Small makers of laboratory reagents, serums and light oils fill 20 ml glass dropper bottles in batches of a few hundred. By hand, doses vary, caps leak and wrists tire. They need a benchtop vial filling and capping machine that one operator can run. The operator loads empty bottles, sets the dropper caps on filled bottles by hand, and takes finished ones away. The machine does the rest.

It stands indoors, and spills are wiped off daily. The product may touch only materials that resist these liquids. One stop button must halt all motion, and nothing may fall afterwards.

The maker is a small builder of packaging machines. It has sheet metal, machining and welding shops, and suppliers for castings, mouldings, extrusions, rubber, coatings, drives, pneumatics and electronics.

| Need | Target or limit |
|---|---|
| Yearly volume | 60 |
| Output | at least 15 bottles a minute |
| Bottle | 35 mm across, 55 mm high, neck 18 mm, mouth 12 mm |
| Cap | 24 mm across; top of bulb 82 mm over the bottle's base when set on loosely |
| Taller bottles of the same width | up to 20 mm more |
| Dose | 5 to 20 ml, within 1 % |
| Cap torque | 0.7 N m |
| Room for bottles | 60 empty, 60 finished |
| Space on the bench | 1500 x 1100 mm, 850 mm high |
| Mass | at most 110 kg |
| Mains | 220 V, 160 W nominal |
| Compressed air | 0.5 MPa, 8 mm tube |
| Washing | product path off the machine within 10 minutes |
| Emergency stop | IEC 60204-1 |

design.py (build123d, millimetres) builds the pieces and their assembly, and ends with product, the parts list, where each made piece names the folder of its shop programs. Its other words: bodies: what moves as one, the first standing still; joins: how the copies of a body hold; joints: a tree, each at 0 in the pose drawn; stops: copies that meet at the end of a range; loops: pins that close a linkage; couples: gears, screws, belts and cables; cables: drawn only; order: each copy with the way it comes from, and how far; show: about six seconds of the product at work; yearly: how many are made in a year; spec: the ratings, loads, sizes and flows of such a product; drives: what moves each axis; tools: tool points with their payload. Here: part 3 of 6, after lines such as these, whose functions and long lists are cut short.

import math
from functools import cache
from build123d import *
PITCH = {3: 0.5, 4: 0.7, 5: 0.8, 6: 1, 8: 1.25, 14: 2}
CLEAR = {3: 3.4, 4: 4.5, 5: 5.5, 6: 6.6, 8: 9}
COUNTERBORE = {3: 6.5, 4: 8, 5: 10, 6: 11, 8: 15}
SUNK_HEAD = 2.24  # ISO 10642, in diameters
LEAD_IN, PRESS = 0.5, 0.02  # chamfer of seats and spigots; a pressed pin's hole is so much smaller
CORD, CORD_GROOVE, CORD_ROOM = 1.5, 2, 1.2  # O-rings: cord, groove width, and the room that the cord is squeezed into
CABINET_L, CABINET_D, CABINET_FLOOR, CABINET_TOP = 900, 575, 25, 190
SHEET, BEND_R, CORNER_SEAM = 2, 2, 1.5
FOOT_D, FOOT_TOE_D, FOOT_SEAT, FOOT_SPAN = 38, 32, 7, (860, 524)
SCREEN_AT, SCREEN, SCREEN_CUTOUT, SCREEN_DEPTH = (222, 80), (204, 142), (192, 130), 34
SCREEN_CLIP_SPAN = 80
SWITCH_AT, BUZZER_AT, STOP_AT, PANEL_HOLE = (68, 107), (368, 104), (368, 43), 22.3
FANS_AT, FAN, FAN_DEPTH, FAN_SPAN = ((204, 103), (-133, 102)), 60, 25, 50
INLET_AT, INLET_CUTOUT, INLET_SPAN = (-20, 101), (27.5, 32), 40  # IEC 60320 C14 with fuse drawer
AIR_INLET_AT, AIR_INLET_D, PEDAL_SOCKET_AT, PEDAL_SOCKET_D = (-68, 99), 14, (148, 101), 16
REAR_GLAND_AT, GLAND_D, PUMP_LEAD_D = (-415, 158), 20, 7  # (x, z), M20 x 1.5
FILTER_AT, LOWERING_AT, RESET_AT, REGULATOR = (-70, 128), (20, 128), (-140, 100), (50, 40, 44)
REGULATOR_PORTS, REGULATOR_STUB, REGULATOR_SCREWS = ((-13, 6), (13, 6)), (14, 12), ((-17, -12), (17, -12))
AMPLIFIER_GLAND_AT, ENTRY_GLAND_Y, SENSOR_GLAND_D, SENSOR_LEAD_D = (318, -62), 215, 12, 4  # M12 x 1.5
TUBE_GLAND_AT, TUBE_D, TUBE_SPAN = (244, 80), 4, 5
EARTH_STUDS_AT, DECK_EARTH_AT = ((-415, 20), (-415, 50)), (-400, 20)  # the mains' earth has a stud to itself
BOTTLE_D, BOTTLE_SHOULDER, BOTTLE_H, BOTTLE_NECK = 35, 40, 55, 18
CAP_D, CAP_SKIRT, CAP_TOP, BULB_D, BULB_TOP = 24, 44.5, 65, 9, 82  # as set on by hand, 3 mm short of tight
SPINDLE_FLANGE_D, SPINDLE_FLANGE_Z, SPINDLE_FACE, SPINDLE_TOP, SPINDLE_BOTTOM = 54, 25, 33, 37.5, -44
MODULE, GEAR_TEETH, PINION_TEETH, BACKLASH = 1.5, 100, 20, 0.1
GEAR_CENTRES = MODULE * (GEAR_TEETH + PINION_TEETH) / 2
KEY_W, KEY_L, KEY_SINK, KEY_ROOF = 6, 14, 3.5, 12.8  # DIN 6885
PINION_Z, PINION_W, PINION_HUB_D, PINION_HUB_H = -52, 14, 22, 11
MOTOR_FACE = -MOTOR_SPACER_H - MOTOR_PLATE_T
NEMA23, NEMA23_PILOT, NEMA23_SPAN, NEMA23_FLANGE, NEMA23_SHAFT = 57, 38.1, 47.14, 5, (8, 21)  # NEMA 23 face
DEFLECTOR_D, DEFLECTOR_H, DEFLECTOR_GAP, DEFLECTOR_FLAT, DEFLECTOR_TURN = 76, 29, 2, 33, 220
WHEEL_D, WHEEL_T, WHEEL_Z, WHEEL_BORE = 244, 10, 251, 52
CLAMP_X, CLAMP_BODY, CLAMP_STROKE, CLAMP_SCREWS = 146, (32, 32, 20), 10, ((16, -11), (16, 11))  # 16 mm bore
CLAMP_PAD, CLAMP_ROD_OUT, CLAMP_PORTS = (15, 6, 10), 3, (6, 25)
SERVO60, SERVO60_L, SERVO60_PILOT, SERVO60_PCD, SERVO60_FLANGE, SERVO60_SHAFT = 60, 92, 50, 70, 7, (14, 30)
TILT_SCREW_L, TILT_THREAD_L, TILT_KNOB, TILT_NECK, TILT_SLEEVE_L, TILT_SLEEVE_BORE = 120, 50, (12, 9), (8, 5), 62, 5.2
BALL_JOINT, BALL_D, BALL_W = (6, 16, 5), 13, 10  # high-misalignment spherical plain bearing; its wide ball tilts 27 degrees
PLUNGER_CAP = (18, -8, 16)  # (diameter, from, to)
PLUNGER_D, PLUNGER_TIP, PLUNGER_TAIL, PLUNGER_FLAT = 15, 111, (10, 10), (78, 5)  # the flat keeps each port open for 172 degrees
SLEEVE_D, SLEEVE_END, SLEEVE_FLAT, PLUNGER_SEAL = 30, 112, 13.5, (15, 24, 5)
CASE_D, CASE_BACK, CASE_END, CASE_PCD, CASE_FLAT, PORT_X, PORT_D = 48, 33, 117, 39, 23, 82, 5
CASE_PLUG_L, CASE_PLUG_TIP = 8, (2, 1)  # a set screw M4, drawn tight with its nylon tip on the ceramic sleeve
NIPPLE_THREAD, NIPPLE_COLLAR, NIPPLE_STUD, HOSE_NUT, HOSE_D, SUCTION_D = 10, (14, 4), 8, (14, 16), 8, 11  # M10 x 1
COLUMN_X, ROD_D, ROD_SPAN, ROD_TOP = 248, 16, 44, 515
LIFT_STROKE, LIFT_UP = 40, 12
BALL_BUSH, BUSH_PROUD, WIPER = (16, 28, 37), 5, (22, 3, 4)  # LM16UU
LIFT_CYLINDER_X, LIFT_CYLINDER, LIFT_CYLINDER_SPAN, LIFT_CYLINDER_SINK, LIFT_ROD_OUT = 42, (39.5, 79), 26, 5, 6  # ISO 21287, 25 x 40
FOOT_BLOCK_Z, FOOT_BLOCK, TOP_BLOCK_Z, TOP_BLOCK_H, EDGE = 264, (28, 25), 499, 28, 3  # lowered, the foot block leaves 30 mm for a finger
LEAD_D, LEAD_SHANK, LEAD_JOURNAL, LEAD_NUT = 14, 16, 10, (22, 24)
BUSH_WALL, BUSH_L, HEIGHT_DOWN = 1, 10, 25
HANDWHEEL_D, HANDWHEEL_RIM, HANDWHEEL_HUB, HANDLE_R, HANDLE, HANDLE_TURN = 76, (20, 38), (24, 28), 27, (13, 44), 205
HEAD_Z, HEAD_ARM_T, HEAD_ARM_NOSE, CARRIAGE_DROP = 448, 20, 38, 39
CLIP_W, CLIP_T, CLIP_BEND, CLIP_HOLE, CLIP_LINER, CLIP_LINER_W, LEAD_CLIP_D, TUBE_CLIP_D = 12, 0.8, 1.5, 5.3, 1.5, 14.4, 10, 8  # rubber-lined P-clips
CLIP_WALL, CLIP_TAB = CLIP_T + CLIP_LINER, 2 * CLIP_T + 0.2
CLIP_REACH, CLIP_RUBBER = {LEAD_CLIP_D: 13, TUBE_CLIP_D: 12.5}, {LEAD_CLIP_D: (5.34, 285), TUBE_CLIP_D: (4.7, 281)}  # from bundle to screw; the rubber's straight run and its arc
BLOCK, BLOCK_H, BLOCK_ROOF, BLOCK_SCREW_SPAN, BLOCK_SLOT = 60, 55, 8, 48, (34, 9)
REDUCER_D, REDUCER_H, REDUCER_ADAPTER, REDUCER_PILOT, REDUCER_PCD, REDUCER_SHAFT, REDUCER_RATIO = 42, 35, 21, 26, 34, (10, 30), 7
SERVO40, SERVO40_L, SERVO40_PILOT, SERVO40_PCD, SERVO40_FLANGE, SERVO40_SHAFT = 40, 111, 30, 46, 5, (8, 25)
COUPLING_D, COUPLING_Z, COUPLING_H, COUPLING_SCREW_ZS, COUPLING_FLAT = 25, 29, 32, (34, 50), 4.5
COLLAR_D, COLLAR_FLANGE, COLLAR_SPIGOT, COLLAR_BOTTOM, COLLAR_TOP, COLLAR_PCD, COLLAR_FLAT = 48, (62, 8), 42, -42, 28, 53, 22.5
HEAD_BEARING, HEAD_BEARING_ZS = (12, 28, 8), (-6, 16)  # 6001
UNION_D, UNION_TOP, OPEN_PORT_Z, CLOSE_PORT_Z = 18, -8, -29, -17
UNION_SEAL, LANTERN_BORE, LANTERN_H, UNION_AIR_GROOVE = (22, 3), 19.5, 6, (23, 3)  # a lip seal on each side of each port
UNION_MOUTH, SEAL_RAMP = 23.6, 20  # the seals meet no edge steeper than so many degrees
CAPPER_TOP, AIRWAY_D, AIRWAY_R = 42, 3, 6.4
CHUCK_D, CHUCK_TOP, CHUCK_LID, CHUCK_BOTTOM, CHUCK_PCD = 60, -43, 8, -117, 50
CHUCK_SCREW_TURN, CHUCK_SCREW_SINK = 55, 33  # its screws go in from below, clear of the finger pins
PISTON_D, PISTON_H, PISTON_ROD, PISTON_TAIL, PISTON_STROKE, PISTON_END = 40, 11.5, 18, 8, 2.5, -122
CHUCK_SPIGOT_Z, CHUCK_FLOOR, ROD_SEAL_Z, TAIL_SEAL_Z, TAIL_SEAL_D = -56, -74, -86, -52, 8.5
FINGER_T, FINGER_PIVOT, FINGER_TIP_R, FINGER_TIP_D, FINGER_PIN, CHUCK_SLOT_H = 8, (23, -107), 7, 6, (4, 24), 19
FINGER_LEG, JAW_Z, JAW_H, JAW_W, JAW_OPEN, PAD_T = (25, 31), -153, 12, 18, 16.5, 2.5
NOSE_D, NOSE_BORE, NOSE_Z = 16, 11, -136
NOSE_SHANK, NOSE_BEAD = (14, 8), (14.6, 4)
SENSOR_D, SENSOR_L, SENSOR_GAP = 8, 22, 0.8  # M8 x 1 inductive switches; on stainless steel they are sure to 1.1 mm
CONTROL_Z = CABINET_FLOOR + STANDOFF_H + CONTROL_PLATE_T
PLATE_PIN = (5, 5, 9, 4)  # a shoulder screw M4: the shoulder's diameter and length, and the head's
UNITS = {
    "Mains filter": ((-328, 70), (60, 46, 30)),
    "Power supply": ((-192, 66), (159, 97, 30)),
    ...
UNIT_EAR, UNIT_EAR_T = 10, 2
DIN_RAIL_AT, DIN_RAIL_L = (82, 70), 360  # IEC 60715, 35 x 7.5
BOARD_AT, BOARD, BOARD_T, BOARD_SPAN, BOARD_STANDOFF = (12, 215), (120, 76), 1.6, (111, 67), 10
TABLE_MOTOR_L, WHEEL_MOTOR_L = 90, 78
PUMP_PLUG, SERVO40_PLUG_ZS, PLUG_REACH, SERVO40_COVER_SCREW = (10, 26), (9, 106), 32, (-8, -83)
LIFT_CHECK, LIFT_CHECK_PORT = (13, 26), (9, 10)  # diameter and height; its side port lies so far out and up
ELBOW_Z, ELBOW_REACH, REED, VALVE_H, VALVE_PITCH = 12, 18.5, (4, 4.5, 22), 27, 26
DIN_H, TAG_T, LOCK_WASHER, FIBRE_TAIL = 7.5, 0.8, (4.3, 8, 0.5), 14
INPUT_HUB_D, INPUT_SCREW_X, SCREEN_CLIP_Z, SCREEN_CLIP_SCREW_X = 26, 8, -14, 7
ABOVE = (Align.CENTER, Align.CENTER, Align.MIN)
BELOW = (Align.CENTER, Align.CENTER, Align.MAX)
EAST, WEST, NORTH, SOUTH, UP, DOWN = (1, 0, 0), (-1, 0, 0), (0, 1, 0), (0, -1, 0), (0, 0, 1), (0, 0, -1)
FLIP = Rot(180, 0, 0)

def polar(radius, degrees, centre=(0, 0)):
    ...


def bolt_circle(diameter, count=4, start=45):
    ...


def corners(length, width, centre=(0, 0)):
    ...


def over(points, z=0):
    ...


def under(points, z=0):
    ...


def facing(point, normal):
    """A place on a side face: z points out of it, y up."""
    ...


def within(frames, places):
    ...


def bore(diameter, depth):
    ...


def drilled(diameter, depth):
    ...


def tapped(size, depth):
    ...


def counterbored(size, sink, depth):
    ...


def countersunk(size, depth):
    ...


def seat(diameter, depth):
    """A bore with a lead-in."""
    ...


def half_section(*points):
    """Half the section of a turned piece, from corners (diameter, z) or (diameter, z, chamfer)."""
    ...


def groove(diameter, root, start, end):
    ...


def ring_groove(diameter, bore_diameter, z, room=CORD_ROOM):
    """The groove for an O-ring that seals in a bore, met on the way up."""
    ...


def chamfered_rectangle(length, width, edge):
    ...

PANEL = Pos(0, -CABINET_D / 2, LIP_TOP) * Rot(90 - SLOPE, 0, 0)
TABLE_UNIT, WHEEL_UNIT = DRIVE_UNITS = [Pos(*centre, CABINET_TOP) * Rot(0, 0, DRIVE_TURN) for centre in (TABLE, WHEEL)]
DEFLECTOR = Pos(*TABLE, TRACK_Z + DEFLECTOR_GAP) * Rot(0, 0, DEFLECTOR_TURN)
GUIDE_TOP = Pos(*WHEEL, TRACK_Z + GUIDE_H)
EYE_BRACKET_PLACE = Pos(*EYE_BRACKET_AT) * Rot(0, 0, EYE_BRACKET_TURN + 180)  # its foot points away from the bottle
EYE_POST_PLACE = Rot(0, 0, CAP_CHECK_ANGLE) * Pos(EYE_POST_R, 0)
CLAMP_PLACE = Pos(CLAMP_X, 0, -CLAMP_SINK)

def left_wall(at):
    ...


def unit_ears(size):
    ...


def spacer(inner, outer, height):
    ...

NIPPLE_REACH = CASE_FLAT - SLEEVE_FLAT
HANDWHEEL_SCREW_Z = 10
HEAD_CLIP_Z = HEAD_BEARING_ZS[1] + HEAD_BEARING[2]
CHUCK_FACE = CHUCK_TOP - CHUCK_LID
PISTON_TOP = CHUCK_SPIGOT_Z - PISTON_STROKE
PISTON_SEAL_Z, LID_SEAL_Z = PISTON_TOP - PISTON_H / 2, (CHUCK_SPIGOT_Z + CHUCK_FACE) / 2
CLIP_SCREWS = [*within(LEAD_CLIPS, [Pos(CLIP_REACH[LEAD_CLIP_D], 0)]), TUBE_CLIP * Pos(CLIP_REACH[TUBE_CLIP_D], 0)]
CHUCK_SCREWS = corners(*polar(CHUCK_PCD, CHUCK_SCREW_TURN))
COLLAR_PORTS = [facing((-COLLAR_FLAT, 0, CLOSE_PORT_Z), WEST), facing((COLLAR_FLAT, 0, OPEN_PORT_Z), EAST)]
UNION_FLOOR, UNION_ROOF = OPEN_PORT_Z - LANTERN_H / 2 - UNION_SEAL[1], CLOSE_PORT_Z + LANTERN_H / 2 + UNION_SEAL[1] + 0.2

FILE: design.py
def make_head_block():
    """Carries the reducer over the coupling; the hole and the slot in its front reach the coupling's screws."""
    with BuildPart() as block:
        extrude(chamfered_rectangle(BLOCK, BLOCK, EDGE), amount=BLOCK_H)
        with Locations(FLIP):
            seat(COLLAR_SPIGOT, BLOCK_H - BLOCK_ROOF)
            bore(REDUCER_PILOT, BLOCK_H)
        with Locations(*over(bolt_circle(REDUCER_PCD), BLOCK_H)):
            bore(CLEAR[4], BLOCK_ROOF)
        with Locations(*over(corners(BLOCK_SCREW_SPAN, BLOCK_SCREW_SPAN), BLOCK_H)):
            counterbored(4, 14, BLOCK_H)
        with BuildSketch(Plane(facing((0, -BLOCK / 2, COUPLING_SCREW_ZS[0] - HEAD_ARM_T), SOUTH))):
            SlotOverall(*BLOCK_SLOT)
        extrude(amount=-BLOCK / 2, mode=Mode.SUBTRACT)
        with Locations(facing((0, -BLOCK / 2, COUPLING_SCREW_ZS[1] - HEAD_ARM_T), SOUTH)):
            bore(7.5, BLOCK / 2)
        with Locations(facing((-BLOCK / 2, 0, COUPLING_SCREW_ZS[1] - HEAD_ARM_T), WEST)):
            bore(SENSOR_D, BLOCK / 2)  # M8 x 1
        with Locations(Pos(0, 0, -HEAD_ARM_T) * CLIP_SCREWS[1]):
            tapped(5, 7.5)
    return block.part


def make_coupling():
    step = CAPPER_TOP - COUPLING_Z + 1
    with BuildPart() as coupling:
        revolve(half_section(
            (HEAD_BEARING[0], 0, LEAD_IN), (COUPLING_D, 0, LEAD_IN), (COUPLING_D, COUPLING_H, LEAD_IN), (REDUCER_SHAFT[0], COUPLING_H, LEAD_IN),
            (REDUCER_SHAFT[0], step), (HEAD_BEARING[0], step)), Axis.Z)
        with Locations(*[facing((0, -COUPLING_D / 2, z - COUPLING_Z), SOUTH) for z in COUPLING_SCREW_ZS]):
            bore(5, COUPLING_D / 2)  # M5
        with Locations(facing((-COUPLING_D / 2, 0, COUPLING_SCREW_ZS[1] - COUPLING_Z), WEST)):
            Box(COUPLING_D, 10, 2.5, align=BELOW, mode=Mode.SUBTRACT)  # the home switch sees this flat
    return coupling.part


def make_air_collar():
    """Bearing housing and rotary air feed of the capping spindle. The seals stand still in it; each port ends in a shallow groove with ramps, so that no seal meets an edge."""
    (flange, flange_t), outer, spigot, inner = COLLAR_FLANGE, HEAD_BEARING[1], COLLAR_SPIGOT - 0.04, UNION_D + 0.2
    seals, (root, width) = UNION_SEAL[0], UNION_AIR_GROOVE
    ramp = lambda diameter: (diameter - seals) / 2 / math.tan(math.radians(SEAL_RAMP))
    trough = lambda z: ((seals, z + width / 2 + ramp(root)), (root, z + width / 2), (root, z - width / 2), (seals, z - width / 2 - ramp(root)))
    with BuildPart() as collar:
        revolve(half_section(
            (inner, COLLAR_BOTTOM, 1), (COLLAR_D, COLLAR_BOTTOM, LEAD_IN), (COLLAR_D, -flange_t), (flange, -flange_t, LEAD_IN), (flange, 0, LEAD_IN), (spigot, 0),
            (spigot, COLLAR_TOP, 1), (outer, COLLAR_TOP, LEAD_IN), *groove(outer, 29.4, HEAD_CLIP_Z + 1.3, HEAD_CLIP_Z),  # DIN 472
            (outer, UNION_TOP), (UNION_MOUTH, UNION_TOP), (seals, UNION_TOP - ramp(UNION_MOUTH)), *trough(CLOSE_PORT_Z), *trough(OPEN_PORT_Z),
            (seals, UNION_FLOOR), (inner, UNION_FLOOR)), Axis.Z)
        with Locations(*COLLAR_PORTS):
            Cylinder(6, 5, align=ABOVE, mode=Mode.SUBTRACT)  # spot faces
            tapped(5, 6)
            bore(2.5, COLLAR_FLAT - 5)
        with Locations(*bolt_circle(COLLAR_PCD, start=0)):
            bore(4, flange_t)  # M4
    return collar.part


@cache
def make_lantern_ring():
    """Parts the two seals of a port, and lets the air through to the spindle; its middle is z = 0."""
    with BuildPart() as lantern:
        with Locations((0, 0, -LANTERN_H / 2)):
            add(spacer(LANTERN_BORE, UNION_SEAL[0] - 0.1, LANTERN_H))
        with Locations(facing((UNION_SEAL[0] / 2, 0, 0), EAST)):
            bore(2.5, UNION_SEAL[0])
    return lantern.part


def make_seal_retainer():
    """Closes the stack of seals; the lower bearing's outer ring seats on it."""
    inner, spigot, outer, top = UNION_D + 1, UNION_SEAL[0] - 0.1, HEAD_BEARING[1] - 0.1, HEAD_BEARING_ZS[0]
    with BuildPart() as retainer:
        revolve(half_section((inner, UNION_ROOF), (spigot, UNION_ROOF, 0.3), (spigot, UNION_TOP), (outer, UNION_TOP, 0.3), (outer, top), (outer - 4, top), (outer - 4, top - 0.5), (inner, top - 0.5)), Axis.Z)
    return retainer.part


def make_head_spacer():
    return spacer(HEAD_BEARING[1] - 4, HEAD_BEARING[1] - 0.2, HEAD_BEARING_ZS[1] - HEAD_BEARING_ZS[0] - HEAD_BEARING[2])


def make_head_inner_spacer():
    """Carries the force from one inner ring to the other while the spindle is pressed in, so that the balls carry none."""
    return spacer(HEAD_BEARING[0] + 0.2, HEAD_BEARING[0] + 4, HEAD_BEARING_ZS[1] - HEAD_BEARING_ZS[0] - HEAD_BEARING[2])


def make_capping_spindle():
    """Also the chuck's lid. Its middle air way closes the fingers, the one beside it opens them; a taper leads its plain, ground neck into the seals."""
    spigot, journal, end = PISTON_D - 0.04, HEAD_BEARING[0] + 0.01, HEAD_BEARING[0] - 0.03
    with BuildPart() as spindle:
        revolve(half_section(
            (0, CHUCK_SPIGOT_Z), (spigot, CHUCK_SPIGOT_Z, 0.3), *ring_groove(spigot, PISTON_D, LID_SEAL_Z), (spigot, CHUCK_FACE), (CHUCK_D, CHUCK_FACE, 0.3), (CHUCK_D, CHUCK_TOP, 1),
            (UNION_D, CHUCK_TOP), (UNION_D, UNION_TOP - 2), (16, UNION_TOP + 1), (16, HEAD_BEARING_ZS[0]), (journal, HEAD_BEARING_ZS[0]),
            (journal, HEAD_CLIP_Z + 0.1), *groove(end, 11.5, HEAD_CLIP_Z + 0.1, HEAD_CLIP_Z + 1.4)[1:],  # DIN 471
            (end, CAPPER_TOP, LEAD_IN), (0, CAPPER_TOP)), Axis.Z)
        with Locations(*under([(0, 0)], CHUCK_SPIGOT_Z)):
            drilled(AIRWAY_D + 1, CLOSE_PORT_Z - CHUCK_SPIGOT_Z + 1.5)
            seat(PISTON_TAIL, 11)
        with Locations(*under([(0, AIRWAY_R)], CHUCK_SPIGOT_Z)):
            drilled(AIRWAY_D, OPEN_PORT_Z - CHUCK_SPIGOT_Z + 1.5)
        with Locations(facing((0, -UNION_D / 2, CLOSE_PORT_Z), SOUTH)):
            seat(2, UNION_D / 2)
        with Locations(facing((0, UNION_D / 2, OPEN_PORT_Z), NORTH)):
            seat(2, UNION_D / 2 - AIRWAY_R)
        with Locations(*over(CHUCK_SCREWS, CHUCK_TOP)):
            bore(3, CHUCK_LID)  # M3
        with Locations(facing((0, -COUPLING_FLAT, COUPLING_SCREW_ZS[0]), SOUTH)):
            Box(HEAD_BEARING[0], 8, COUPLING_FLAT, align=ABOVE, mode=Mode.SUBTRACT)  # flat for the coupling's screw
    return spindle.part

def make_chuck_body():
    """With its four screws out it comes off downward, with piston and fingers."""
    with BuildPart() as body:
        revolve(half_section(
            (PISTON_ROD, CHUCK_BOTTOM), (CHUCK_D, CHUCK_BOTTOM, 1), (CHUCK_D, CHUCK_FACE, 0.3), (PISTON_D, CHUCK_FACE, 1), (PISTON_D, CHUCK_FLOOR), (PISTON_ROD, CHUCK_FLOOR, 1)), Axis.Z)
        with Locations((0, 0, CHUCK_BOTTOM)):
            Box(CHUCK_D, FINGER_T + 0.1, CHUCK_SLOT_H, align=ABOVE, mode=Mode.SUBTRACT)
        with Locations(*[facing((side * FINGER_PIVOT[0], -FINGER_PIN[1] / 2 - 1, FINGER_PIVOT[1]), SOUTH) for side in (-1, 1)]):
            Cylinder(3, CHUCK_D / 2, align=ABOVE, mode=Mode.SUBTRACT)  # spot faces
            bore(FINGER_PIN[0] - PRESS, CHUCK_D)
        with Locations(*under(CHUCK_SCREWS, CHUCK_BOTTOM)):
            counterbored(3, CHUCK_SCREW_SINK, CHUCK_FACE - CHUCK_BOTTOM)
    return body.part


def make_chuck_piston():
    """Its tail leads the closing air under it; the groove in its rod rocks the fingers."""
    head, rod, tail, (shank, socket) = PISTON_D - 0.1, PISTON_ROD - 0.06, PISTON_TAIL - 0.06, NOSE_SHANK
    underside, tail_top, jaw_gap = PISTON_TOP - PISTON_H, TAIL_SEAL_Z + 3, FINGER_TIP_D / 2 + 0.06
    with BuildPart() as piston:
        revolve(half_section(
            (0, PISTON_END + socket + 2), (NOSE_BORE, PISTON_END + socket + 2), (NOSE_BORE, PISTON_END + socket), (NOSE_BEAD[0] + 0.2, PISTON_END + socket),
            (NOSE_BEAD[0] + 0.2, PISTON_END + NOSE_BEAD[1]), (shank, PISTON_END + NOSE_BEAD[1]), (shank, PISTON_END, LEAD_IN), (rod, PISTON_END, LEAD_IN),
            *groove(rod, 2 * FINGER_TIP_R - FINGER_TIP_D - 1, FINGER_PIVOT[1] - jaw_gap, FINGER_PIVOT[1] + jaw_gap), *ring_groove(rod, PISTON_ROD, ROD_SEAL_Z),
            (rod, CHUCK_FLOOR), (PISTON_ROD + 6, CHUCK_FLOOR), (PISTON_ROD + 6, underside), (head, underside, LEAD_IN), *ring_groove(head, PISTON_D, PISTON_SEAL_Z), (head, PISTON_TOP, LEAD_IN),
            (tail, PISTON_TOP), *ring_groove(tail, PISTON_TAIL, TAIL_SEAL_Z), (tail, tail_top, LEAD_IN), (0, tail_top)), Axis.Z)
        with Locations((0, 0, tail_top)):
            drilled(AIRWAY_D, tail_top - CHUCK_FLOOR - 0.5)
        with Locations(facing((0, PISTON_ROD / 2 + 3, (CHUCK_FLOOR + underside) / 2), NORTH)):
            bore(2, PISTON_ROD / 2 + 3)
    return piston.part


def make_chuck_nose():
    """Goes over the dropper's bulb and bears on the cap; its bead snaps into the piston."""
    (shank, length), (bead, neck) = NOSE_SHANK, NOSE_BEAD
    height = PISTON_END - NOSE_Z
    with BuildPart() as nose:
        revolve(half_section((NOSE_BORE, 0, 1), (NOSE_D, 0, LEAD_IN), (NOSE_D, height), *groove(bead, shank - 0.06, height, height + neck + 0.15)[1:],
                             (bead, height + neck + 1), (shank - 0.5, height + length - 0.5), (NOSE_BORE, height + length - 0.5)), Axis.Z)
    return nose.part


@cache
def make_chuck_finger():
    """A bell crank about its origin; it lies flat here, y up."""
    pivot_r, pivot_z = FINGER_PIVOT
    (inner, outer), tip, toe = [r - pivot_r for r in FINGER_LEG], FINGER_TIP_R - pivot_r, JAW_Z - pivot_z
    with BuildPart() as finger:
        with BuildSketch() as outline:
            Polygon((tip, 2), (tip, -2), (-7, -2), (-4, -10), (inner, toe + JAW_H + 4), (inner, toe), (outer, toe), (outer, toe + JAW_H), (6, 6), (-5, 6), (-8, 2), align=None)
            with Locations((tip, 0)):
                Circle(FINGER_TIP_D / 2)
            fillet(outline.vertices().filter_by_position(Axis.X, tip + 1, outer + 1).filter_by_position(Axis.Y, toe + 1, 7), 2)
        extrude(amount=FINGER_T / 2, both=True)
        with Locations((0, 0, FINGER_T / 2)):
            bore(FINGER_PIN[0] + 0.03, FINGER_T)
        with Locations(facing((outer, toe + JAW_H / 2, 0), EAST)):
            bore(CLEAR[3], outer - inner)
    return finger.part


GRIP_CENTRE = JAW_OPEN - CAP_D / 2  # the pads' curve is the cap's


@cache
def make_chuck_jaw():
    with BuildPart() as jaw:
        with BuildSketch():
            with Locations((JAW_OPEN - 1, 0)):
                Rectangle(FINGER_LEG[0] + 3 - JAW_OPEN, JAW_W, align=(Align.MIN, Align.CENTER))
            with Locations((GRIP_CENTRE, 0)):
                Circle(CAP_D / 2 + PAD_T, mode=Mode.SUBTRACT)
        extrude(amount=JAW_H)
        with Locations(facing((FINGER_LEG[0], 0, JAW_H / 2), EAST)):
            Box(FINGER_T + 0.1, JAW_H, 2, align=ABOVE, mode=Mode.SUBTRACT)  # straddles the finger
            bore(3, FINGER_LEG[0] - JAW_OPEN)  # M3
    return jaw.part


@cache
def make_jaw_pad():
    with BuildPart() as pad:
        with BuildSketch():
            with Locations((GRIP_CENTRE, 0)):
                Circle(CAP_D / 2 + PAD_T)
                Circle(CAP_D / 2, mode=Mode.SUBTRACT)
                Polygon((0, 0), polar(CAP_D, -36), polar(CAP_D, 36), align=None, mode=Mode.INTERSECT)
        extrude(amount=JAW_H)
    return pad.part


def make_io_board():
    """Shares out the 24 V to controller, sensors and fans; the valves take theirs through the safety relay."""
    with BuildPart() as board:
        with BuildSketch():
            RectangleRounded(*BOARD, 3)
            with Locations(*corners(*BOARD_SPAN)):
                Circle(1.6, mode=Mode.SUBTRACT)
        extrude(amount=BOARD_T)
    return board.part


# ---------------------------------------------------------------- Standard parts

CAP, BUTTON, SUNK, GRUB = "ISO4762", "ISO7380", "ISO10642", "ISO4026"
CAP_HEAD, BUTTON_HEAD = {3: 5.5, 4: 7, 5: 8.5, 6: 10, 8: 13}, {3: 5.7, 4: 7.6, 5: 9.5, 8: 14}
KEY_SIZE = {CAP: {3: 2.5, 4: 3, 5: 4, 6: 5, 8: 6}, BUTTON: {3: 2, 4: 2.5, 5: 3, 8: 5}, SUNK: {3: 2, 4: 2.5, 5: 3, 8: 5}, GRUB: {4: 2, 5: 2.5}}


def hexagon(across, height, z=0, mode=Mode.ADD):
    with Locations((0, 0, z)):
        add(Solid.extrude(Face(Wire.make_polygon(bolt_circle(across / math.cos(math.radians(30)), 6, 0))), (0, 0, height)), mode=mode)


def turned(*points):
    with BuildPart() as piece:
        revolve(half_section(*points), Axis.Z)
    return piece.part


@cache
def screw(standard, size, length):
    tip = ((0, -length), (size, -length, 0.6 * PITCH[size]))
    if standard == CAP:
        head = ((size, 0), (CAP_HEAD[size], 0), (CAP_HEAD[size], size, 0.08 * size), (0, size))
    elif standard == BUTTON:
        across, height = BUTTON_HEAD[size], 0.55 * size
        head = ((size, 0), (across, 0), (across, 0.15 * height), (0.88 * across, 0.45 * height), (0.68 * across, 0.78 * height), (0.45 * across, height), (0, height))
    elif standard == SUNK:
        head = ((size, -0.62 * size), (SUNK_HEAD * size, 0), (0, 0))
    else:
        head = ((size, 0), (0, 0))
    with BuildPart() as body:
        revolve(half_section(*tip, *head), Axis.Z)
        hexagon(KEY_SIZE[standard][size], -0.45 * size, head[-1][1], Mode.SUBTRACT)
    return body.part


@cache
def nut(size, across, height):
    with BuildPart() as body:
        hexagon(across, height)
        Cylinder(size / 2, height, align=ABOVE, mode=Mode.SUBTRACT)
    return body.part


@cache
def ring(inner, outer, height):
    return turned((inner, 0), (outer, 0), (outer, height), (inner, height))


@cache
def dowel(diameter, length):
    return turned((0, 0), (diameter, 0, diameter / 10), (diameter, length, diameter / 10), (0, length))


@cache
def clinch_nut(size, shank, body, height):
    return turned((size, -0.9), (shank, -0.9), (shank, 0), (body, 0), (body, height), (size, height))


@cache
def o_ring(outer):
    with BuildPart() as seal:
        Torus((outer - CORD) / 2, CORD / 2)
    return seal.part


@cache
def circlip(inner, outer, thickness, ears_out):
    """DIN 471 has its ears outside, DIN 472 inside."""
    ear = (outer - inner) / 2
    with BuildPart() as clip:
        with BuildSketch():
            Circle(outer / 2)
            Circle(inner / 2, mode=Mode.SUBTRACT)
            eyes = [polar((outer if ears_out else inner) / 2, side * 18) for side in (-1, 1)]
            with Locations(*eyes):
                Circle(0.8 * ear)
                Circle(0.35 * ear, mode=Mode.SUBTRACT)
            Rectangle(outer, ear, align=(Align.MIN, Align.CENTER), mode=Mode.SUBTRACT)
        extrude(amount=thickness)
    return clip.part


@cache
def lip_seal(shaft, outer, width):
    wall = (outer - shaft) / 4
    return turned((shaft + 2, 0), (outer, 0, 0.4), (outer, width, 0.4), (outer - wall, width), (outer - wall, 0.3 * width), (shaft + 3.5, 0.3 * width),
                  (shaft + 3.5, 0.95 * width), (shaft + 2, 0.95 * width), (shaft, 0.75 * width), (shaft, 0.65 * width))


@cache
def make_gear_key():
    with BuildPart() as key:
        with BuildSketch():
            SlotOverall(KEY_L, KEY_W, rotation=90)
        extrude(amount=KEY_W)
    return key.part


@cache
def plain_bush(journal, flange, play):
    inner, outer = journal + play, journal + 2 * BUSH_WALL
    return turned((inner, BUSH_WALL - BUSH_L), (outer, BUSH_WALL - BUSH_L, 0.3), (outer, 0), (flange, 0), (flange, BUSH_WALL), (inner, BUSH_WALL))


@cache
def p_clip(bundle):
    """The bundle runs along y, and the screw lies at +x."""
    loop, bend, end = bundle / 2 + CLIP_LINER + CLIP_T / 2, CLIP_BEND + CLIP_T / 2, CLIP_REACH[bundle] + CLIP_W / 2
    centre, upper = bundle / 2 + CLIP_WALL, CLIP_TAB - CLIP_T / 2
    fall = math.degrees(math.asin((centre - upper - bend) / (loop + bend)))
    knee = polar(loop + bend, fall)[0]
    with BuildPart() as band:
        with BuildLine(Plane.XZ) as path:
            Line((end, CLIP_T / 2), (0, CLIP_T / 2))
            CenterArc((0, centre), loop, -90, -270 - fall)
            CenterArc((knee, upper + bend), bend, 180 - fall, 90 + fall)
            Line((knee, upper), (end, upper))
        with BuildSketch(Plane((end, 0, CLIP_T / 2), x_dir=NORTH, z_dir=WEST)):
            Rectangle(CLIP_W, CLIP_T)
        sweep(path=path.line)
        with Locations((CLIP_REACH[bundle], 0, CLIP_TAB)):
            bore(CLIP_HOLE, CLIP_TAB)
        fillet(band.edges().filter_by(Axis.Z).group_by(Axis.X)[-1], 0.4 * CLIP_W)
    return band.part


@cache
def p_clip_liner(bundle):
    """A rubber channel that grips the band's edges; the screw presses its lips flat."""
    run, arc = CLIP_RUBBER[bundle]
    with BuildPart() as liner:
        with BuildSketch(Plane.YZ) as channel:
            with Locations((0, CLIP_LINER / 2)):
                Rectangle(CLIP_LINER_W, CLIP_WALL + CLIP_T)
            with Locations((0, CLIP_T / 2)):
                Rectangle(CLIP_W + 0.1, CLIP_T + 0.1, mode=Mode.SUBTRACT)
            with Locations((0, -0.5)):
                Rectangle(CLIP_W - 4, 1.2, mode=Mode.SUBTRACT)
        extrude(amount=run)
        revolve(channel.sketch, Axis((0, 0, bundle / 2 + CLIP_WALL), NORTH), arc)
        split(bisect_by=Plane.XY)
    return liner.part


@cache
def make_plate_pin():
    shoulder, length, head, height = PLATE_PIN
    with BuildPart() as pin:
        revolve(half_section((0, -6), (4, -6, 0.4), (4, 0), (shoulder, 0), (shoulder, length), (head, length), (head, length + height, 0.4), (0, length + height)), Axis.Z)
        hexagon(2.5, -2.5, length + height, Mode.SUBTRACT)
    return pin.part


@cache
def make_rod_wiper():
    outer, depth, height = WIPER
    return turned((ROD_D + 2, 0), (outer, 0, 0.3), (outer, depth), (ROD_D + 2.5, depth), (ROD_D + 0.8, height), (ROD_D, height), (ROD_D, height - 0.6), (ROD_D + 2, depth / 2))


@cache
def make_union_seal():
    """Its lips open toward z = 0, and its heel lies above."""
    outer, width = UNION_SEAL
    return turned((UNION_D, 0), (UNION_D + 1, 0), (UNION_D + 1.4, width - 1), (outer - 1.2, width - 1), (outer - 1.2, 0), (outer, 0), (outer, width, 0.2), (UNION_D + 0.3, width), (UNION_D, 0.8))


@cache
def make_foot():
    return turned((13, 0), (FOOT_TOE_D, 0, 2), (FOOT_D, CABINET_FLOOR), (CLEAR[6], CABINET_FLOOR), (CLEAR[6], CABINET_FLOOR - FOOT_SEAT), (13, CABINET_FLOOR - FOOT_SEAT))


@cache
def make_board_standoff():
    with BuildPart() as standoff:
        hexagon(5.5, BOARD_STANDOFF)
        Cylinder(1.5, 6, align=BELOW)
        with Locations((0, 0, BOARD_STANDOFF)):
            bore(3, 6)
    return standoff.part


@cache
def make_earth_tag():
    with BuildPart() as tag:
        Cylinder(4, TAG_T, align=ABOVE)
        Box(16, 4, TAG_T, align=(Align.MIN, Align.CENTER, Align.MIN))
        with Locations((12, 0, 0)):
            Box(8, 4, 4, align=ABOVE)
        Cylinder(2.15, TAG_T, align=ABOVE, mode=Mode.SUBTRACT)
    return tag.part


@cache
def make_clamping_lever():
    with BuildPart() as lever:
        for x, z, width, height in ((0, 14, 8.5, 7), (14, 17, 7.5, 6), (30, 23, 9, 6), (45, 27, 9.5, 5.6)):
            with BuildSketch(Plane((x, 0, z), x_dir=NORTH, z_dir=EAST)):
                Ellipse(width / 2, height / 2)
        loft()
        revolve(half_section((0, -20), (5, -20, 0.5), (5, 0), (10, 0), (10, 4), (14, 4), (12.5, 20, 1), (0, 20)), Axis.Z)
    return lever.part


def make_handwheel():
    (hub, hub_h), (rim_z, top), (grip, grip_l) = HANDWHEEL_HUB, HANDWHEEL_RIM, HANDLE
    with BuildPart() as wheel:
        revolve(half_section((LEAD_JOURNAL, 0), (hub, 0, 0.5), (hub, rim_z), (HANDWHEEL_D, rim_z), (HANDWHEEL_D, top), (hub + 16, top), (hub + 6, hub_h), (LEAD_JOURNAL, hub_h)), Axis.Z)
        fillet(wheel.edges().filter_by(GeomType.CIRCLE).group_by(SortBy.RADIUS)[-1], 4)
        with Locations((*polar(HANDLE_R, HANDLE_TURN), top)):
            add(turned((0, 0), (grip - 4, 0), (grip - 4, 14), (grip, 20), (grip, grip_l - grip / 2), (0, grip_l - grip / 2)))
            with Locations((0, 0, grip_l - grip / 2)):
                Sphere(grip / 2, arc_size1=0, align=ABOVE)
        with Locations(facing((hub / 2, 0, HANDWHEEL_SCREW_Z), EAST)):
            bore(5, hub / 2)
    return wheel.part


# ---------------------------------------------------------------- Motors; each has its face on z = 0 and its shaft toward +z

SHAFT_IN, SHAFT_PLAY, SHAFT_FLAT = 20, 0.06, 0.5


def motor_case(frame, length, flange, pilot, holes, hole, shaft):
    """A square motor whose corners are relieved for its screws."""
    relief = frame / 2 - abs(holes[0][0]) + hole
    with BuildPart() as case:
        extrude(chamfered_rectangle(frame, frame, frame / 16), amount=-flange)
        with BuildSketch():
            Rectangle(frame, frame)
            with Locations(*corners(frame, frame)):
                RectangleRounded(2 * relief, 2 * relief, hole, mode=Mode.SUBTRACT)
        extrude(amount=-length)
        Cylinder(pilot[0] / 2 - 0.02, pilot[1], align=ABOVE)
        with Locations(*holes):
            bore(hole, flange)
        revolve(half_section((0, pilot[1]), (shaft + SHAFT_PLAY, pilot[1]), *groove(shaft + SHAFT_PLAY, shaft + 4 + SHAFT_PLAY, -SHAFT_IN / 2 + 0.05, -SHAFT_IN - 0.05)[:3], (0, -SHAFT_IN - 0.05)), Axis.Z, mode=Mode.SUBTRACT)
    return case.part


def motor_shaft(diameter, length, flat_from=None):
    with BuildPart() as shaft:
        revolve(half_section((0, -SHAFT_IN), (diameter + 4, -SHAFT_IN), (diameter + 4, -SHAFT_IN / 2), (diameter, -SHAFT_IN / 2), (diameter, length, 0.5), (0, length)), Axis.Z)
        if flat_from:
            with Locations((diameter / 2 - SHAFT_FLAT, 0, flat_from)):
                Box(diameter, diameter, length, align=(Align.MIN, Align.CENTER, Align.MIN), mode=Mode.SUBTRACT)
    return shaft.part


def nema23(length):
    with BuildPart() as motor:
        add(motor_case(NEMA23, length, NEMA23_FLANGE, (NEMA23_PILOT, 1.6), corners(NEMA23_SPAN, NEMA23_SPAN), CLEAR[4], NEMA23_SHAFT[0]))
        with Locations((-NEMA23 / 2, 0, 20 - length)):
            Box(16, 20, 14)  # socket
    return motor.part


def make_table_motor():
    return nema23(TABLE_MOTOR_L)


def make_wheel_motor():
    return nema23(WHEEL_MOTOR_L)


def make_pump_motor():
    with BuildPart() as motor:
        add(motor_case(SERVO60, SERVO60_L, SERVO60_FLANGE, (SERVO60_PILOT, 3), bolt_circle(SERVO60_PCD), CLEAR[5], SERVO60_SHAFT[0]))
        with Locations((0, 0, -SERVO60_L)):  # the encoder's cover and the plug
            Cone(15, 19, PUMP_PLUG[0], align=BELOW)
            Box(24, 24, PUMP_PLUG[1], align=BELOW)
    return motor.part


def make_capping_motor():
    with BuildPart() as motor:
        add(motor_case(SERVO40, SERVO40_L, SERVO40_FLANGE, (SERVO40_PILOT, 2.5), bolt_circle(SERVO40_PCD), CLEAR[4], SERVO40_SHAFT[0]))
        with Locations((SERVO40 / 2, 0, -32)):
            Box(10, 20, 27)  # cover of the winding's leads
        with Locations(facing((SERVO40 / 2, *SERVO40_COVER_SCREW), EAST)):  # screw of the encoder's cover
            bore(5, 1)
            Cylinder(2, 1, align=BELOW)
        for z in SERVO40_PLUG_ZS:
            with Locations(facing((SERVO40 / 2, 0, -z), EAST)):
                Cylinder(3, 14, align=ABOVE)
                with Locations((0, 0, 10)):
                    Box(14, 10, PLUG_REACH - 10, align=ABOVE)
                with Locations((0, -2, PLUG_REACH), (0, 2, PLUG_REACH)):
                    Box(14, 1, 5, align=BELOW, mode=Mode.SUBTRACT)  # ribs
                with Locations((0, -6, PLUG_REACH - 10)):
                    Box(6, 4, 8, align=ABOVE)  # latch
    return motor.part


REDUCER_L = REDUCER_H + REDUCER_ADAPTER
CARRIER_TOP, INPUT_SCREW_Z = REDUCER_L - SERVO40_SHAFT[1] - 4, REDUCER_H + REDUCER_ADAPTER / 2
INPUT_SCREW = facing((INPUT_SCREW_X, -4, INPUT_SCREW_Z), SOUTH)


def make_reducer_case():
    """Its output face is z = 0, and the motor stands on top."""
    shaft = REDUCER_SHAFT[0] + SHAFT_PLAY
    with BuildPart() as case:
        with Locations((0, 0, -2)):
            Cylinder(REDUCER_PILOT / 2 - 0.02, 2, align=ABOVE)
        Cylinder(REDUCER_D / 2, REDUCER_H, align=ABOVE)
        extrude(Pos(0, 0, REDUCER_H) * chamfered_rectangle(REDUCER_D + 2, REDUCER_D + 2, 2), amount=REDUCER_ADAPTER)
        revolve(half_section((0, -2), (shaft, -2), (shaft, 11.95), (24 + SHAFT_PLAY, 11.95), (24 + SHAFT_PLAY, CARRIER_TOP + 0.05), (SERVO40_PILOT, CARRIER_TOP + 0.05),
                             (SERVO40_PILOT, REDUCER_L), (0, REDUCER_L)), Axis.Z, mode=Mode.SUBTRACT)
        with Locations(*under(bolt_circle(REDUCER_PCD)), *over(bolt_circle(SERVO40_PCD), REDUCER_L)):
            bore(4, 10)
        with Locations(facing((INPUT_SCREW_X, -REDUCER_D / 2 - 1, INPUT_SCREW_Z), SOUTH)):
            bore(7, 14)  # reaches the input's clamp screw
    return case.part


def make_reducer_output():
    diameter, length = REDUCER_SHAFT
    with BuildPart() as shaft:
        revolve(half_section((0, -length), (diameter, -length, 0.5), (diameter, 12), (24, 12), (24, CARRIER_TOP), (0, CARRIER_TOP)), Axis.Z)
        with Locations((0, SHAFT_FLAT - diameter / 2, -8)):
            Box(diameter, diameter, length, align=(Align.CENTER, Align.MAX, Align.MAX), mode=Mode.SUBTRACT)
    return shaft.part


def make_reducer_input():
    """A slit hub that clamps the motor's shaft."""
    with BuildPart() as hub:
        revolve(half_section((SERVO40_SHAFT[0], CARRIER_TOP + 0.5), (INPUT_HUB_D, CARRIER_TOP + 0.5), (INPUT_HUB_D, REDUCER_L - 4), (SERVO40_SHAFT[0], REDUCER_L - 4)), Axis.Z)
        Box(INPUT_HUB_D, 1, REDUCER_L, align=(Align.MIN, Align.CENTER, Align.MIN), mode=Mode.SUBTRACT)
        with Locations(INPUT_SCREW):
            Cylinder(3, INPUT_HUB_D, align=ABOVE, mode=Mode.SUBTRACT)
            bore(CLEAR[3], 4)
            bore(3, INPUT_HUB_D)
    return hub.part


# ---------------------------------------------------------------- Air parts

PISTON_T, END_WALL = 8, 6


def cylinder_room(bore_d, rod, stroke, length):
    top = END_WALL + PISTON_T + stroke
    revolve(half_section((0, END_WALL), (bore_d, END_WALL), (bore_d, top), (rod + SHAFT_PLAY, top), (rod + SHAFT_PLAY, length), (0, length)), Axis.Z, mode=Mode.SUBTRACT)


def piston_rod(bore_d, rod, length, thread, depth):
    piston = bore_d - SHAFT_PLAY
    return turned((0, END_WALL), (piston, END_WALL), (piston, END_WALL + PISTON_T), (rod, END_WALL + PISTON_T), (rod, length, 0.3), (thread, length), (thread, length - depth), (0, length - depth))


LIFT_PORTS = [facing((LIFT_CYLINDER[0] / 2, 0, z), EAST) for z in (10, LIFT_CYLINDER[1] - 20)]
REED_PLACES = [facing((0, side * (LIFT_CYLINDER[0] / 2 - REED[1]), z), (0, side, 0)) for side, z in ((-1, 14), (1, 14 + LIFT_STROKE))]


def make_lift_cylinder():
    """Its rear face is z = 0."""
    side, length = LIFT_CYLINDER
    with BuildPart() as body:
        with BuildSketch():
            RectangleRounded(side, side, 3)
            with Locations(*corners(LIFT_CYLINDER_SPAN, LIFT_CYLINDER_SPAN)):
                Circle(2.1, mode=Mode.SUBTRACT)
            with Locations((0, -side / 2), (0, side / 2)):
                Rectangle(REED[0], 2 * REED[1], mode=Mode.SUBTRACT)  # grooves for the switches
        extrude(amount=length)
        with Locations(*over(corners(LIFT_CYLINDER_SPAN, LIFT_CYLINDER_SPAN), length)):
            bore(COUNTERBORE[4], LIFT_CYLINDER_SINK)
        cylinder_room(25, 10, LIFT_STROKE, length)
        with Locations(*LIFT_PORTS):
            bore(5, 5)
    return body.part


def make_lift_piston():
    return piston_rod(25, 10, LIFT_CYLINDER[1] + LIFT_ROD_OUT, 6, 12)


@cache
def make_reed_switch():
    with BuildPart() as switch:
        Box(REED[0], REED[2], REED[1], align=ABOVE)
    return switch.part


# The clamp cylinder lies along z from its rear face, y up.
CLAMP_AXIS = CLAMP_PLACE * facing((CLAMP_BODY[0], 0, CLAMP_BODY[2] / 2), WEST)
CLAMP_ELBOWS = [(x, CLAMP_SCREWS[1][1]) for x in CLAMP_PORTS]


def make_clamp_cylinder():
    length, width, height = CLAMP_BODY
    with BuildPart() as body:
        extrude(chamfered_rectangle(width, height, 1), amount=length)
        cylinder_room(16, 6, CLAMP_STROKE, length)
        with Locations(*within(CLAMP_AXIS.inverse() * CLAMP_PLACE, over(CLAMP_SCREWS, height))):
            bore(CLEAR[4], height)
        with Locations(*within(CLAMP_AXIS.inverse() * CLAMP_PLACE, over(CLAMP_ELBOWS, height))):
            bore(5, 5)
    return body.part


def make_clamp_piston():
    return piston_rod(16, 6, CLAMP_BODY[0] + CLAMP_ROD_OUT, 4, 9)


def make_clamp_pad():
    diameter, height, stud = CLAMP_PAD
    return turned((0, -stud), (4, -stud, 0.4), (4, 0), (diameter, 0), (diameter, height, 1.5), (0, height))


@cache
def make_elbow():
    """Its tube leaves along +x."""
    with BuildPart() as elbow:
        hexagon(8, 4)
        revolve(half_section((0, -4), (5, -4, 0.4), (5, 4), (8, 4), (8, ELBOW_Z + 3, 1), (0, ELBOW_Z + 3)), Axis.Z)
        with Locations(facing((0, 0, ELBOW_Z), EAST)):
            add(turned((0, -5), (10.5, -5, 1.5), (10.5, ELBOW_REACH - 3), (7, ELBOW_REACH - 3), (7, ELBOW_REACH - 1), (10, ELBOW_REACH - 1), (10, ELBOW_REACH), (4, ELBOW_REACH), (4, 8), (0, 8)))
            Cylinder(1.2, 9, align=ABOVE, mode=Mode.SUBTRACT)
        with Locations((0, 0, ELBOW_Z + 1.5)):
            bore(2.5, ELBOW_Z + 6)
    return elbow.part


@cache
def make_throttle():
    """An elbow with a needle and its lock nut."""
    with BuildPart() as throttle:
        add(make_elbow())
        hexagon(6, 2, ELBOW_Z + 3)
        revolve(half_section((0, ELBOW_Z + 5), (3, ELBOW_Z + 5), (3, ELBOW_Z + 8), (5, ELBOW_Z + 8), (5, ELBOW_Z + 11, 0.5), (0, ELBOW_Z + 11)), Axis.Z)
    return throttle.part


LIFT_CHECK_INLET = facing((LIFT_CHECK_PORT[0], 0, LIFT_CHECK_PORT[1]), EAST)


def make_lift_check():
    """Screws into the cylinder's rod side. The throttle feeds its side port, and air at its top port opens it."""
    diameter, height = LIFT_CHECK
    with BuildPart() as valve:
        revolve(half_section((0, -4), (5, -4, 0.4), (5, 0), (diameter, 0, 0.5), (diameter, height - 8, 1), (9, height - 8), (9, height), (TUBE_D, height), (TUBE_D, height - 8), (0, height - 8)), Axis.Z)
        with Locations(LIFT_CHECK_INLET):
            Cylinder(5, LIFT_CHECK_PORT[0], align=BELOW)
            bore(5, 5)
    return valve.part


def regulator(tube, bowl=0):
    """Its back lies on z = 0, y up: gauge in front, knob on top, and under a filter its bowl with the drain cock."""
    (_, height, depth), (stub, stub_l) = REGULATOR, REGULATOR_STUB
    with BuildPart() as unit:
        Box(*REGULATOR, align=ABOVE)
        revolve(half_section((0, depth), (14, depth), (14, depth + 4), (40, depth + 4, 2), (40, depth + 20, 1), (36, depth + 20), (36, depth + 19), (0, depth + 19)), Axis.Z)
        with Locations(facing((0, height / 2, 0.6 * depth), NORTH)):
            add(turned((0, 0), (22, 0), (22, 6), (28, 6), (26, 28, 2), (0, 28)))
        if bowl:
            with Locations(facing((0, -height / 2, 0.6 * depth), SOUTH)):
                add(turned((0, 0), (34, 0), (34, bowl, 8), (10, bowl), (10, bowl + 12, 1), (0, bowl + 12)))
        with Locations(*REGULATOR_PORTS):
            Cylinder(stub / 2, stub_l, align=BELOW)
            bore(tube, stub_l)
        with Locations(*under(REGULATOR_SCREWS)):
            bore(4, 10)
    return unit.part


def make_air_inlet():
    with BuildPart() as fitting:
        revolve(half_section((8, -18), (AIR_INLET_D, -18, 0.5), (AIR_INLET_D, 0), (21, 0), (21, 12, 1), (14, 12), (14, 14), (8, 14), (8, 2), (5, 2), (5, -6), (8, -6)), Axis.Z)
    return fitting.part


# ---------------------------------------------------------------- Pump parts


def make_plunger():
    (tail, tail_l), (flat_z, flat), front = PLUNGER_TAIL, PLUNGER_FLAT, PLUNGER_CAP[2]
    with BuildPart() as plunger:
        revolve(half_section((0, front - tail_l), (tail - 0.06, front - tail_l, 0.3), (tail - 0.06, front), (PLUNGER_D, front), (PLUNGER_D, PLUNGER_TIP, 0.3), (0, PLUNGER_TIP)), Axis.Z)
        with Locations((0, flat - PLUNGER_D / 2, flat_z)):
            Box(PLUNGER_D, PLUNGER_D, PLUNGER_TIP, align=(Align.CENTER, Align.MAX, Align.MIN), mode=Mode.SUBTRACT)
    return plunger.part


PUMP_PORTS = [facing((side * CASE_FLAT, 0, PORT_X), (side, 0, 0)) for side in (-1, 1)]  # outlet on top, inlet below


def make_pump_sleeve():
    with BuildPart() as sleeve:
        revolve(half_section((PLUNGER_D + 0.03, CASE_BACK, 0.5), (SLEEVE_D, CASE_BACK, 0.3), (SLEEVE_D, SLEEVE_END, 0.3), (PLUNGER_D + 0.03, SLEEVE_END)), Axis.Z)
        with Locations(*PUMP_PORTS):
            bore(NIPPLE_THREAD - 1, NIPPLE_REACH)
            bore(PORT_D - 1, CASE_FLAT)
    return sleeve.part


def make_case_plug():
    """Its origin is the end of its tip."""
    tip, tip_l = CASE_PLUG_TIP
    with BuildPart() as plug:
        revolve(half_section((0, 0), (tip, 0), (tip, tip_l), (4, tip_l, 0.4), (4, CASE_PLUG_L, 0.4), (0, CASE_PLUG_L)), Axis.Z)
        hexagon(KEY_SIZE[GRUB][4], -2.5, CASE_PLUG_L, Mode.SUBTRACT)
    return plug.part


def make_tilt_screw():
    (neck, neck_l), (knob, knob_l) = TILT_NECK, TILT_KNOB
    return turned((0, -TILT_SCREW_L), (5, -TILT_SCREW_L, LEAD_IN), (5, 0), (neck, 0), (neck, neck_l), (knob, neck_l, LEAD_IN), (knob, neck_l + knob_l, 1), (0, neck_l + knob_l))


def make_ball_ring():
    _, outer, width = BALL_JOINT
    with BuildPart() as race:
        Cylinder(outer / 2, width)
        Sphere(BALL_D / 2 + 0.03, mode=Mode.SUBTRACT)
    return race.part


def make_ball():
    with BuildPart() as ball:
        Sphere(BALL_D / 2)
        Box(BALL_D, BALL_D, BALL_W, mode=Mode.INTERSECT)
        Cylinder(BALL_JOINT[0] / 2, BALL_D, mode=Mode.SUBTRACT)
    return ball.part


# ---------------------------------------------------------------- Electrics; panel parts seat on z = 0 and reach down through the sheet


def make_screen():
    with BuildPart() as screen:
        with BuildSketch():
            RectangleRounded(*SCREEN, 4)
        extrude(amount=4)
        with BuildSketch():
            RectangleRounded(SCREEN_CUTOUT[0] - 1, SCREEN_CUTOUT[1] - 1, 2)
        extrude(amount=-SCREEN_DEPTH)
        with Locations((0, 0, 4)):
            Box(154, 86, 0.3, align=BELOW, mode=Mode.SUBTRACT)  # the glass
        with Locations(*SCREEN_CLIPS):
            Box(8, 10.2, 4, mode=Mode.SUBTRACT)
    return screen.part


SCREEN_CLIPS = [Rot(0, 0, turn) * Pos(SCREEN_CUTOUT[0] / 2 - 0.5, side * SCREEN_CLIP_SPAN / 2, SCREEN_CLIP_Z) for turn in (0, 180) for side in (-1, 1)]


@cache
def make_screen_clip():
    """Hooks into the screen's side; its screw bears on the back of the panel."""
    with BuildPart() as clip:
        with Locations((4, 0, 0)):
            Box(15, 10, 4)
        with Locations((SCREEN_CLIP_SCREW_X, 0, 2)):
            bore(4, 4)
    return clip.part


def panel_barrel(depth):
    return (0, -depth), (22, -depth, 0.5), (22, 0)


def make_mains_switch():
    with BuildPart() as switch:
        revolve(half_section(*panel_barrel(40), (22, 10, 1), (0, 10)), Axis.Z)
        with BuildSketch():
            RectangleRounded(30, 30, 3)
        extrude(amount=4)
        with BuildSketch():
            SlotOverall(24, 6)
        extrude(amount=17)
    return switch.part


def make_buzzer():
    return turned(*panel_barrel(40), (29, 0), (29, 7), (27, 7), (27, 8), (30, 8), (30, 22, 2), (0, 22))


def make_reset_button():
    return turned(*panel_barrel(40), (29, 0), (29, 11, 1), (23, 11), (23, 10), (0, 10))


def make_stop_collar():
    return turned(*panel_barrel(19), (29.5, 0), (29.5, 11, 1), (24, 11), (24, 25), (0, 25))


def make_stop_head():
    with BuildPart() as head:
        revolve(half_section((24, 20), (30, 20), (30, 28), (40, 31), (40, 39), (0, 39), (0, 25), (24, 25)), Axis.Z)
        fillet(head.edges().sort_by(Axis.Z)[-1], 3)
    return head.part


def make_stop_contacts():
    with BuildPart() as contacts:
        with Locations((0, 0, -13)):
            Box(29.5, 29.5, 8, align=BELOW)
            Box(20, 38, 34, align=BELOW)
            bore(22, 6)
    return contacts.part


@cache
def make_fan():
    with BuildPart() as fan:
        with BuildSketch():
            RectangleRounded(FAN, FAN, 4)
            Circle(FAN / 2 - 1.5, mode=Mode.SUBTRACT)
            with Locations(*corners(FAN_SPAN, FAN_SPAN)):
                Circle(2.15, mode=Mode.SUBTRACT)
        extrude(amount=-FAN_DEPTH)
        with Locations((0, 0, -2)):
            Cylinder(15.5, FAN_DEPTH - 2, align=BELOW)
        with Locations(*[Rot(0, 0, 360 * k / 7) * Pos(20, 0, -11) * Rot(40, 0, 0) for k in range(7)]):
            Box(13, 16, 1)  # blades
        with Locations(*[Rot(0, 0, 45 + 90 * k) * Pos(22, 0, -FAN_DEPTH) for k in range(4)]):
            Box(16, 3, 3, align=ABOVE)  # struts
    return fan.part


INLET_SCREWS = [(-INLET_SPAN / 2, 0), (INLET_SPAN / 2, 0)]


def make_mains_inlet():
    with BuildPart() as inlet:
        with BuildSketch() as flange:
            Polygon((-15.5, -18), (15.5, -18), (25, -3), (25, 3), (15.5, 18), (-15.5, 18), (-25, 3), (-25, -3), align=None)
            fillet(flange.vertices(), 3)
        extrude(amount=3)
        with BuildSketch():
            RectangleRounded(INLET_CUTOUT[0] - 0.5, INLET_CUTOUT[1] - 0.5, 1.5)
        extrude(amount=-24)
        with Locations((0, 5, 3)):
            Box(24, 16, 17, align=BELOW, mode=Mode.SUBTRACT)
        with Locations((-7, 3, -14), (7, 3, -14), (0, 7, -14)):
            Box(2, 4, 14, align=ABOVE)  # pins
        with Locations((0, -10, 3)):
            Box(22, 9, 1, align=ABOVE)  # fuse drawer
        with Locations(*over(INLET_SCREWS, 3)):
            countersunk(3, 3)
    return inlet.part


def make_pedal_socket():
    with BuildPart() as socket:
        revolve(half_section((0, -10), (PEDAL_SOCKET_D, -10), (PEDAL_SOCKET_D, 0), (19, 0), (19, 2.5), (PEDAL_SOCKET_D, 2.5), (PEDAL_SOCKET_D, 14, 0.5), (13, 14), (13, 4), (0, 4)), Axis.Z)
        with Locations(*over(bolt_circle(7.6), 4)):
            Cylinder(0.75, 7, align=ABOVE)
    return socket.part


@cache
def gland(size, across, height, *leads):
    """It stands on its sealing ring, and is drawn tight on its leads (x, y, diameter)."""
    with BuildPart() as fitting:
        revolve(half_section((0, -8), (size, -8, 0.5), (size, 0), (across - 0.5, 0), (across - 0.5, 1), (size + 1, 1), (size + 1, 0.7 * height), (across - 1, 0.7 * height),
                             (across - 1, height, 0.15 * across), (0, height)), Axis.Z)
        hexagon(across, 0.2 * height, 1)
        hexagon(across, 0.35 * height, 0.35 * height)
        for x, y, diameter in leads:
            with Locations((x, y, height)):
                bore(diameter, height + 8)
    return fitting.part


def large_gland(*leads):
    return gland(GLAND_D, 25, 27, *leads)


def make_sensor_gland():
    return gland(SENSOR_GLAND_D, 15, 20, (0, 0, SENSOR_LEAD_D))

@cache
def make_barrel_sensor():
    """It senses at z = 0, and its lead leaves at its top."""
    return turned((0, 0), (SENSOR_D, 0, 0.3), (SENSOR_D, SENSOR_L, 0.3), (0, SENSOR_L))


@cache
def make_fibre_head():
    return turned((0, -11), (6, -11, 0.3), (6, FIBRE_TAIL, 0.3), (0, FIBRE_TAIL))


def din_rail(length, screws):
    """IEC 60715, 35 x 7.5."""
    half = [(13.5, 0), (13.5, DIN_H - 1), (17.5, DIN_H - 1), (17.5, DIN_H), (12.5, DIN_H), (12.5, 1)]
    with BuildPart() as hat:
        with BuildSketch(Plane.YZ):
            Polygon(*half, *[(-y, z) for y, z in half[::-1]], align=None)
        extrude(amount=length / 2, both=True)
        with Locations(*over(screws, 1)):
            bore(CLEAR[3], 1)
    return hat.part


@cache
def din_unit(length, width, height):
    """Snaps on a rail along x, whose foot is z = 0."""
    with BuildPart() as unit:
        with Locations((0, 0, DIN_H - 3)):
            Box(length, width, 0.7 * height, align=ABOVE)
            Box(length, 0.8 * width, height, align=ABOVE)
            Box(length, 33.8, 3, align=ABOVE, mode=Mode.SUBTRACT)
        with Locations((0, 0, DIN_H)):
            Box(length, 35.1, 1.05, align=BELOW, mode=Mode.SUBTRACT)
        with Locations((0, 0, DIN_H - 3 + 0.7 * height)):
            with GridLocations(8, 0.9 * width, int((length + 2) // 8), 2):
                bore(3, 3)  # terminals
    return unit.part


def control_unit(name):
    """A cased unit with two ears; a drive has fins and two rows of terminals, the manifold its three valves."""
    length, width, height = size = UNITS[name][1]
    with BuildPart() as unit:
        Box(length, width, height, align=ABOVE)
        Box(length + 2 * UNIT_EAR, min(width, 30), UNIT_EAR_T, align=ABOVE)
        with Locations(*over(unit_ears(size), UNIT_EAR_T)):
            bore(CLEAR[3], UNIT_EAR_T)
        with Locations((0, 0, height)):
            if name == "Valve manifold":
                with GridLocations(VALVE_PITCH, 0, 3, 1):
                    Box(18, width, VALVE_H, align=ABOVE)
                    with Locations((0, width / 2, 2)):
                        Box(16, 36, VALVE_H + 6, align=(Align.CENTER, Align.MIN, Align.MIN))  # coils
                        Box(14, 4, VALVE_H - 4, align=ABOVE)
            elif name == "Dump valve":
                with Locations((-length / 4 - 2, 0)):
                    Box(20, 22, 26, align=ABOVE)  # coil
            elif name == "Earth bar":
                with GridLocations(8, 0, int(length // 8) - 1, 1):
                    bore(4, 4)
            else:
                with GridLocations(8, 0, int(length // 8) - 2, 1):
                    Box(4, width / 2, height / 4, align=BELOW, mode=Mode.SUBTRACT)
                    with Locations((0, width / 2 - 6, 0), (0, 6 - width / 2, 0)):
                        bore(4, 4)  # terminals
    return unit.part


# ---------------------------------------------------------------- What the machine works on


@cache
def make_bottle():
    inner, mouth = BOTTLE_D - 4, BOTTLE_NECK - 6
    with BuildPart() as bottle:
        revolve(half_section((0, 0), (BOTTLE_D, 0, 1.5), (BOTTLE_D, BOTTLE_SHOULDER, 3), (BOTTLE_NECK, BOTTLE_SHOULDER + 1), (BOTTLE_NECK, BOTTLE_H, 0.5), (mouth, BOTTLE_H),
                             (mouth, BOTTLE_SHOULDER - 1), (inner, BOTTLE_SHOULDER - 2, 2), (inner, 3), (0, 3)), Axis.Z)
    return bottle.part


def make_dropper_cap():
    with BuildPart() as cap:
        revolve(half_section((BOTTLE_NECK, CAP_SKIRT), (CAP_D, CAP_SKIRT), (CAP_D, CAP_TOP, 2), (BULB_D, CAP_TOP), (BULB_D, BULB_TOP - BULB_D / 2), (0, BULB_TOP - BULB_D / 2),
                             (0, BOTTLE_H), (BOTTLE_NECK, BOTTLE_H)), Axis.Z)
        with Locations((0, 0, BULB_TOP - BULB_D / 2)):
            Sphere(BULB_D / 2, arc_size1=0, align=ABOVE)
    return cap.part


# ---------------------------------------------------------------- Where the copies stand


def up(z):
    return Pos(0, 0, z)


FLOOR_TOP = CABINET_FLOOR + SHEET
CONTROLS = up(CONTROL_Z)
DIN_RAIL = CONTROLS * Pos(*DIN_RAIL_AT)
BOARD_PLACE = CONTROLS * Pos(*BOARD_AT, BOARD_STANDOFF)
INLET, FANS = left_wall(INLET_AT), [left_wall(at) for at in FANS_AT]
SCREEN_PLACE, SWITCH_PLACE, BUZZER_PLACE, STOP_PLACE = [PANEL * Pos(*at) for at in (SCREEN_AT, SWITCH_AT, BUZZER_AT, STOP_AT)]
BEHIND = up(-SHEET) * FLIP  # from a place on a wall's outside to its inside
EARTH_STUDS = [Pos(*at, FLOOR_TOP) * Rot(0, 0, turn) for at, turn in zip(EARTH_STUDS_AT, (-90, 90))]
DECK_EARTH = Pos(*DECK_EARTH_AT, CABINET_TOP) * FLIP * Rot(0, 0, -90)
DRIVE_MOTORS = [unit * Pos(GEAR_CENTRES, 0, MOTOR_FACE) for unit in DRIVE_UNITS]
MESH = Rot(0, 0, 180 / PINION_TEETH)  # a gap of the pinion meets a tooth of the gear
PINIONS = within(DRIVE_MOTORS, [up(PINION_Z - MOTOR_FACE) * MESH])
BLADE = DEFLECTOR * Pos(DEFLECTOR_FLAT, 0)
WHEEL_HUB, STAR_WHEEL = WHEEL_UNIT * up(SPINDLE_FACE), WHEEL_UNIT * up(WHEEL_Z - CABINET_TOP)
EYE_BRACKET_FOOT, EYE_POST_FOOT, CLAMP = GUIDE_TOP * EYE_BRACKET_PLACE, GUIDE_TOP * EYE_POST_PLACE, GUIDE_TOP * CLAMP_AXIS
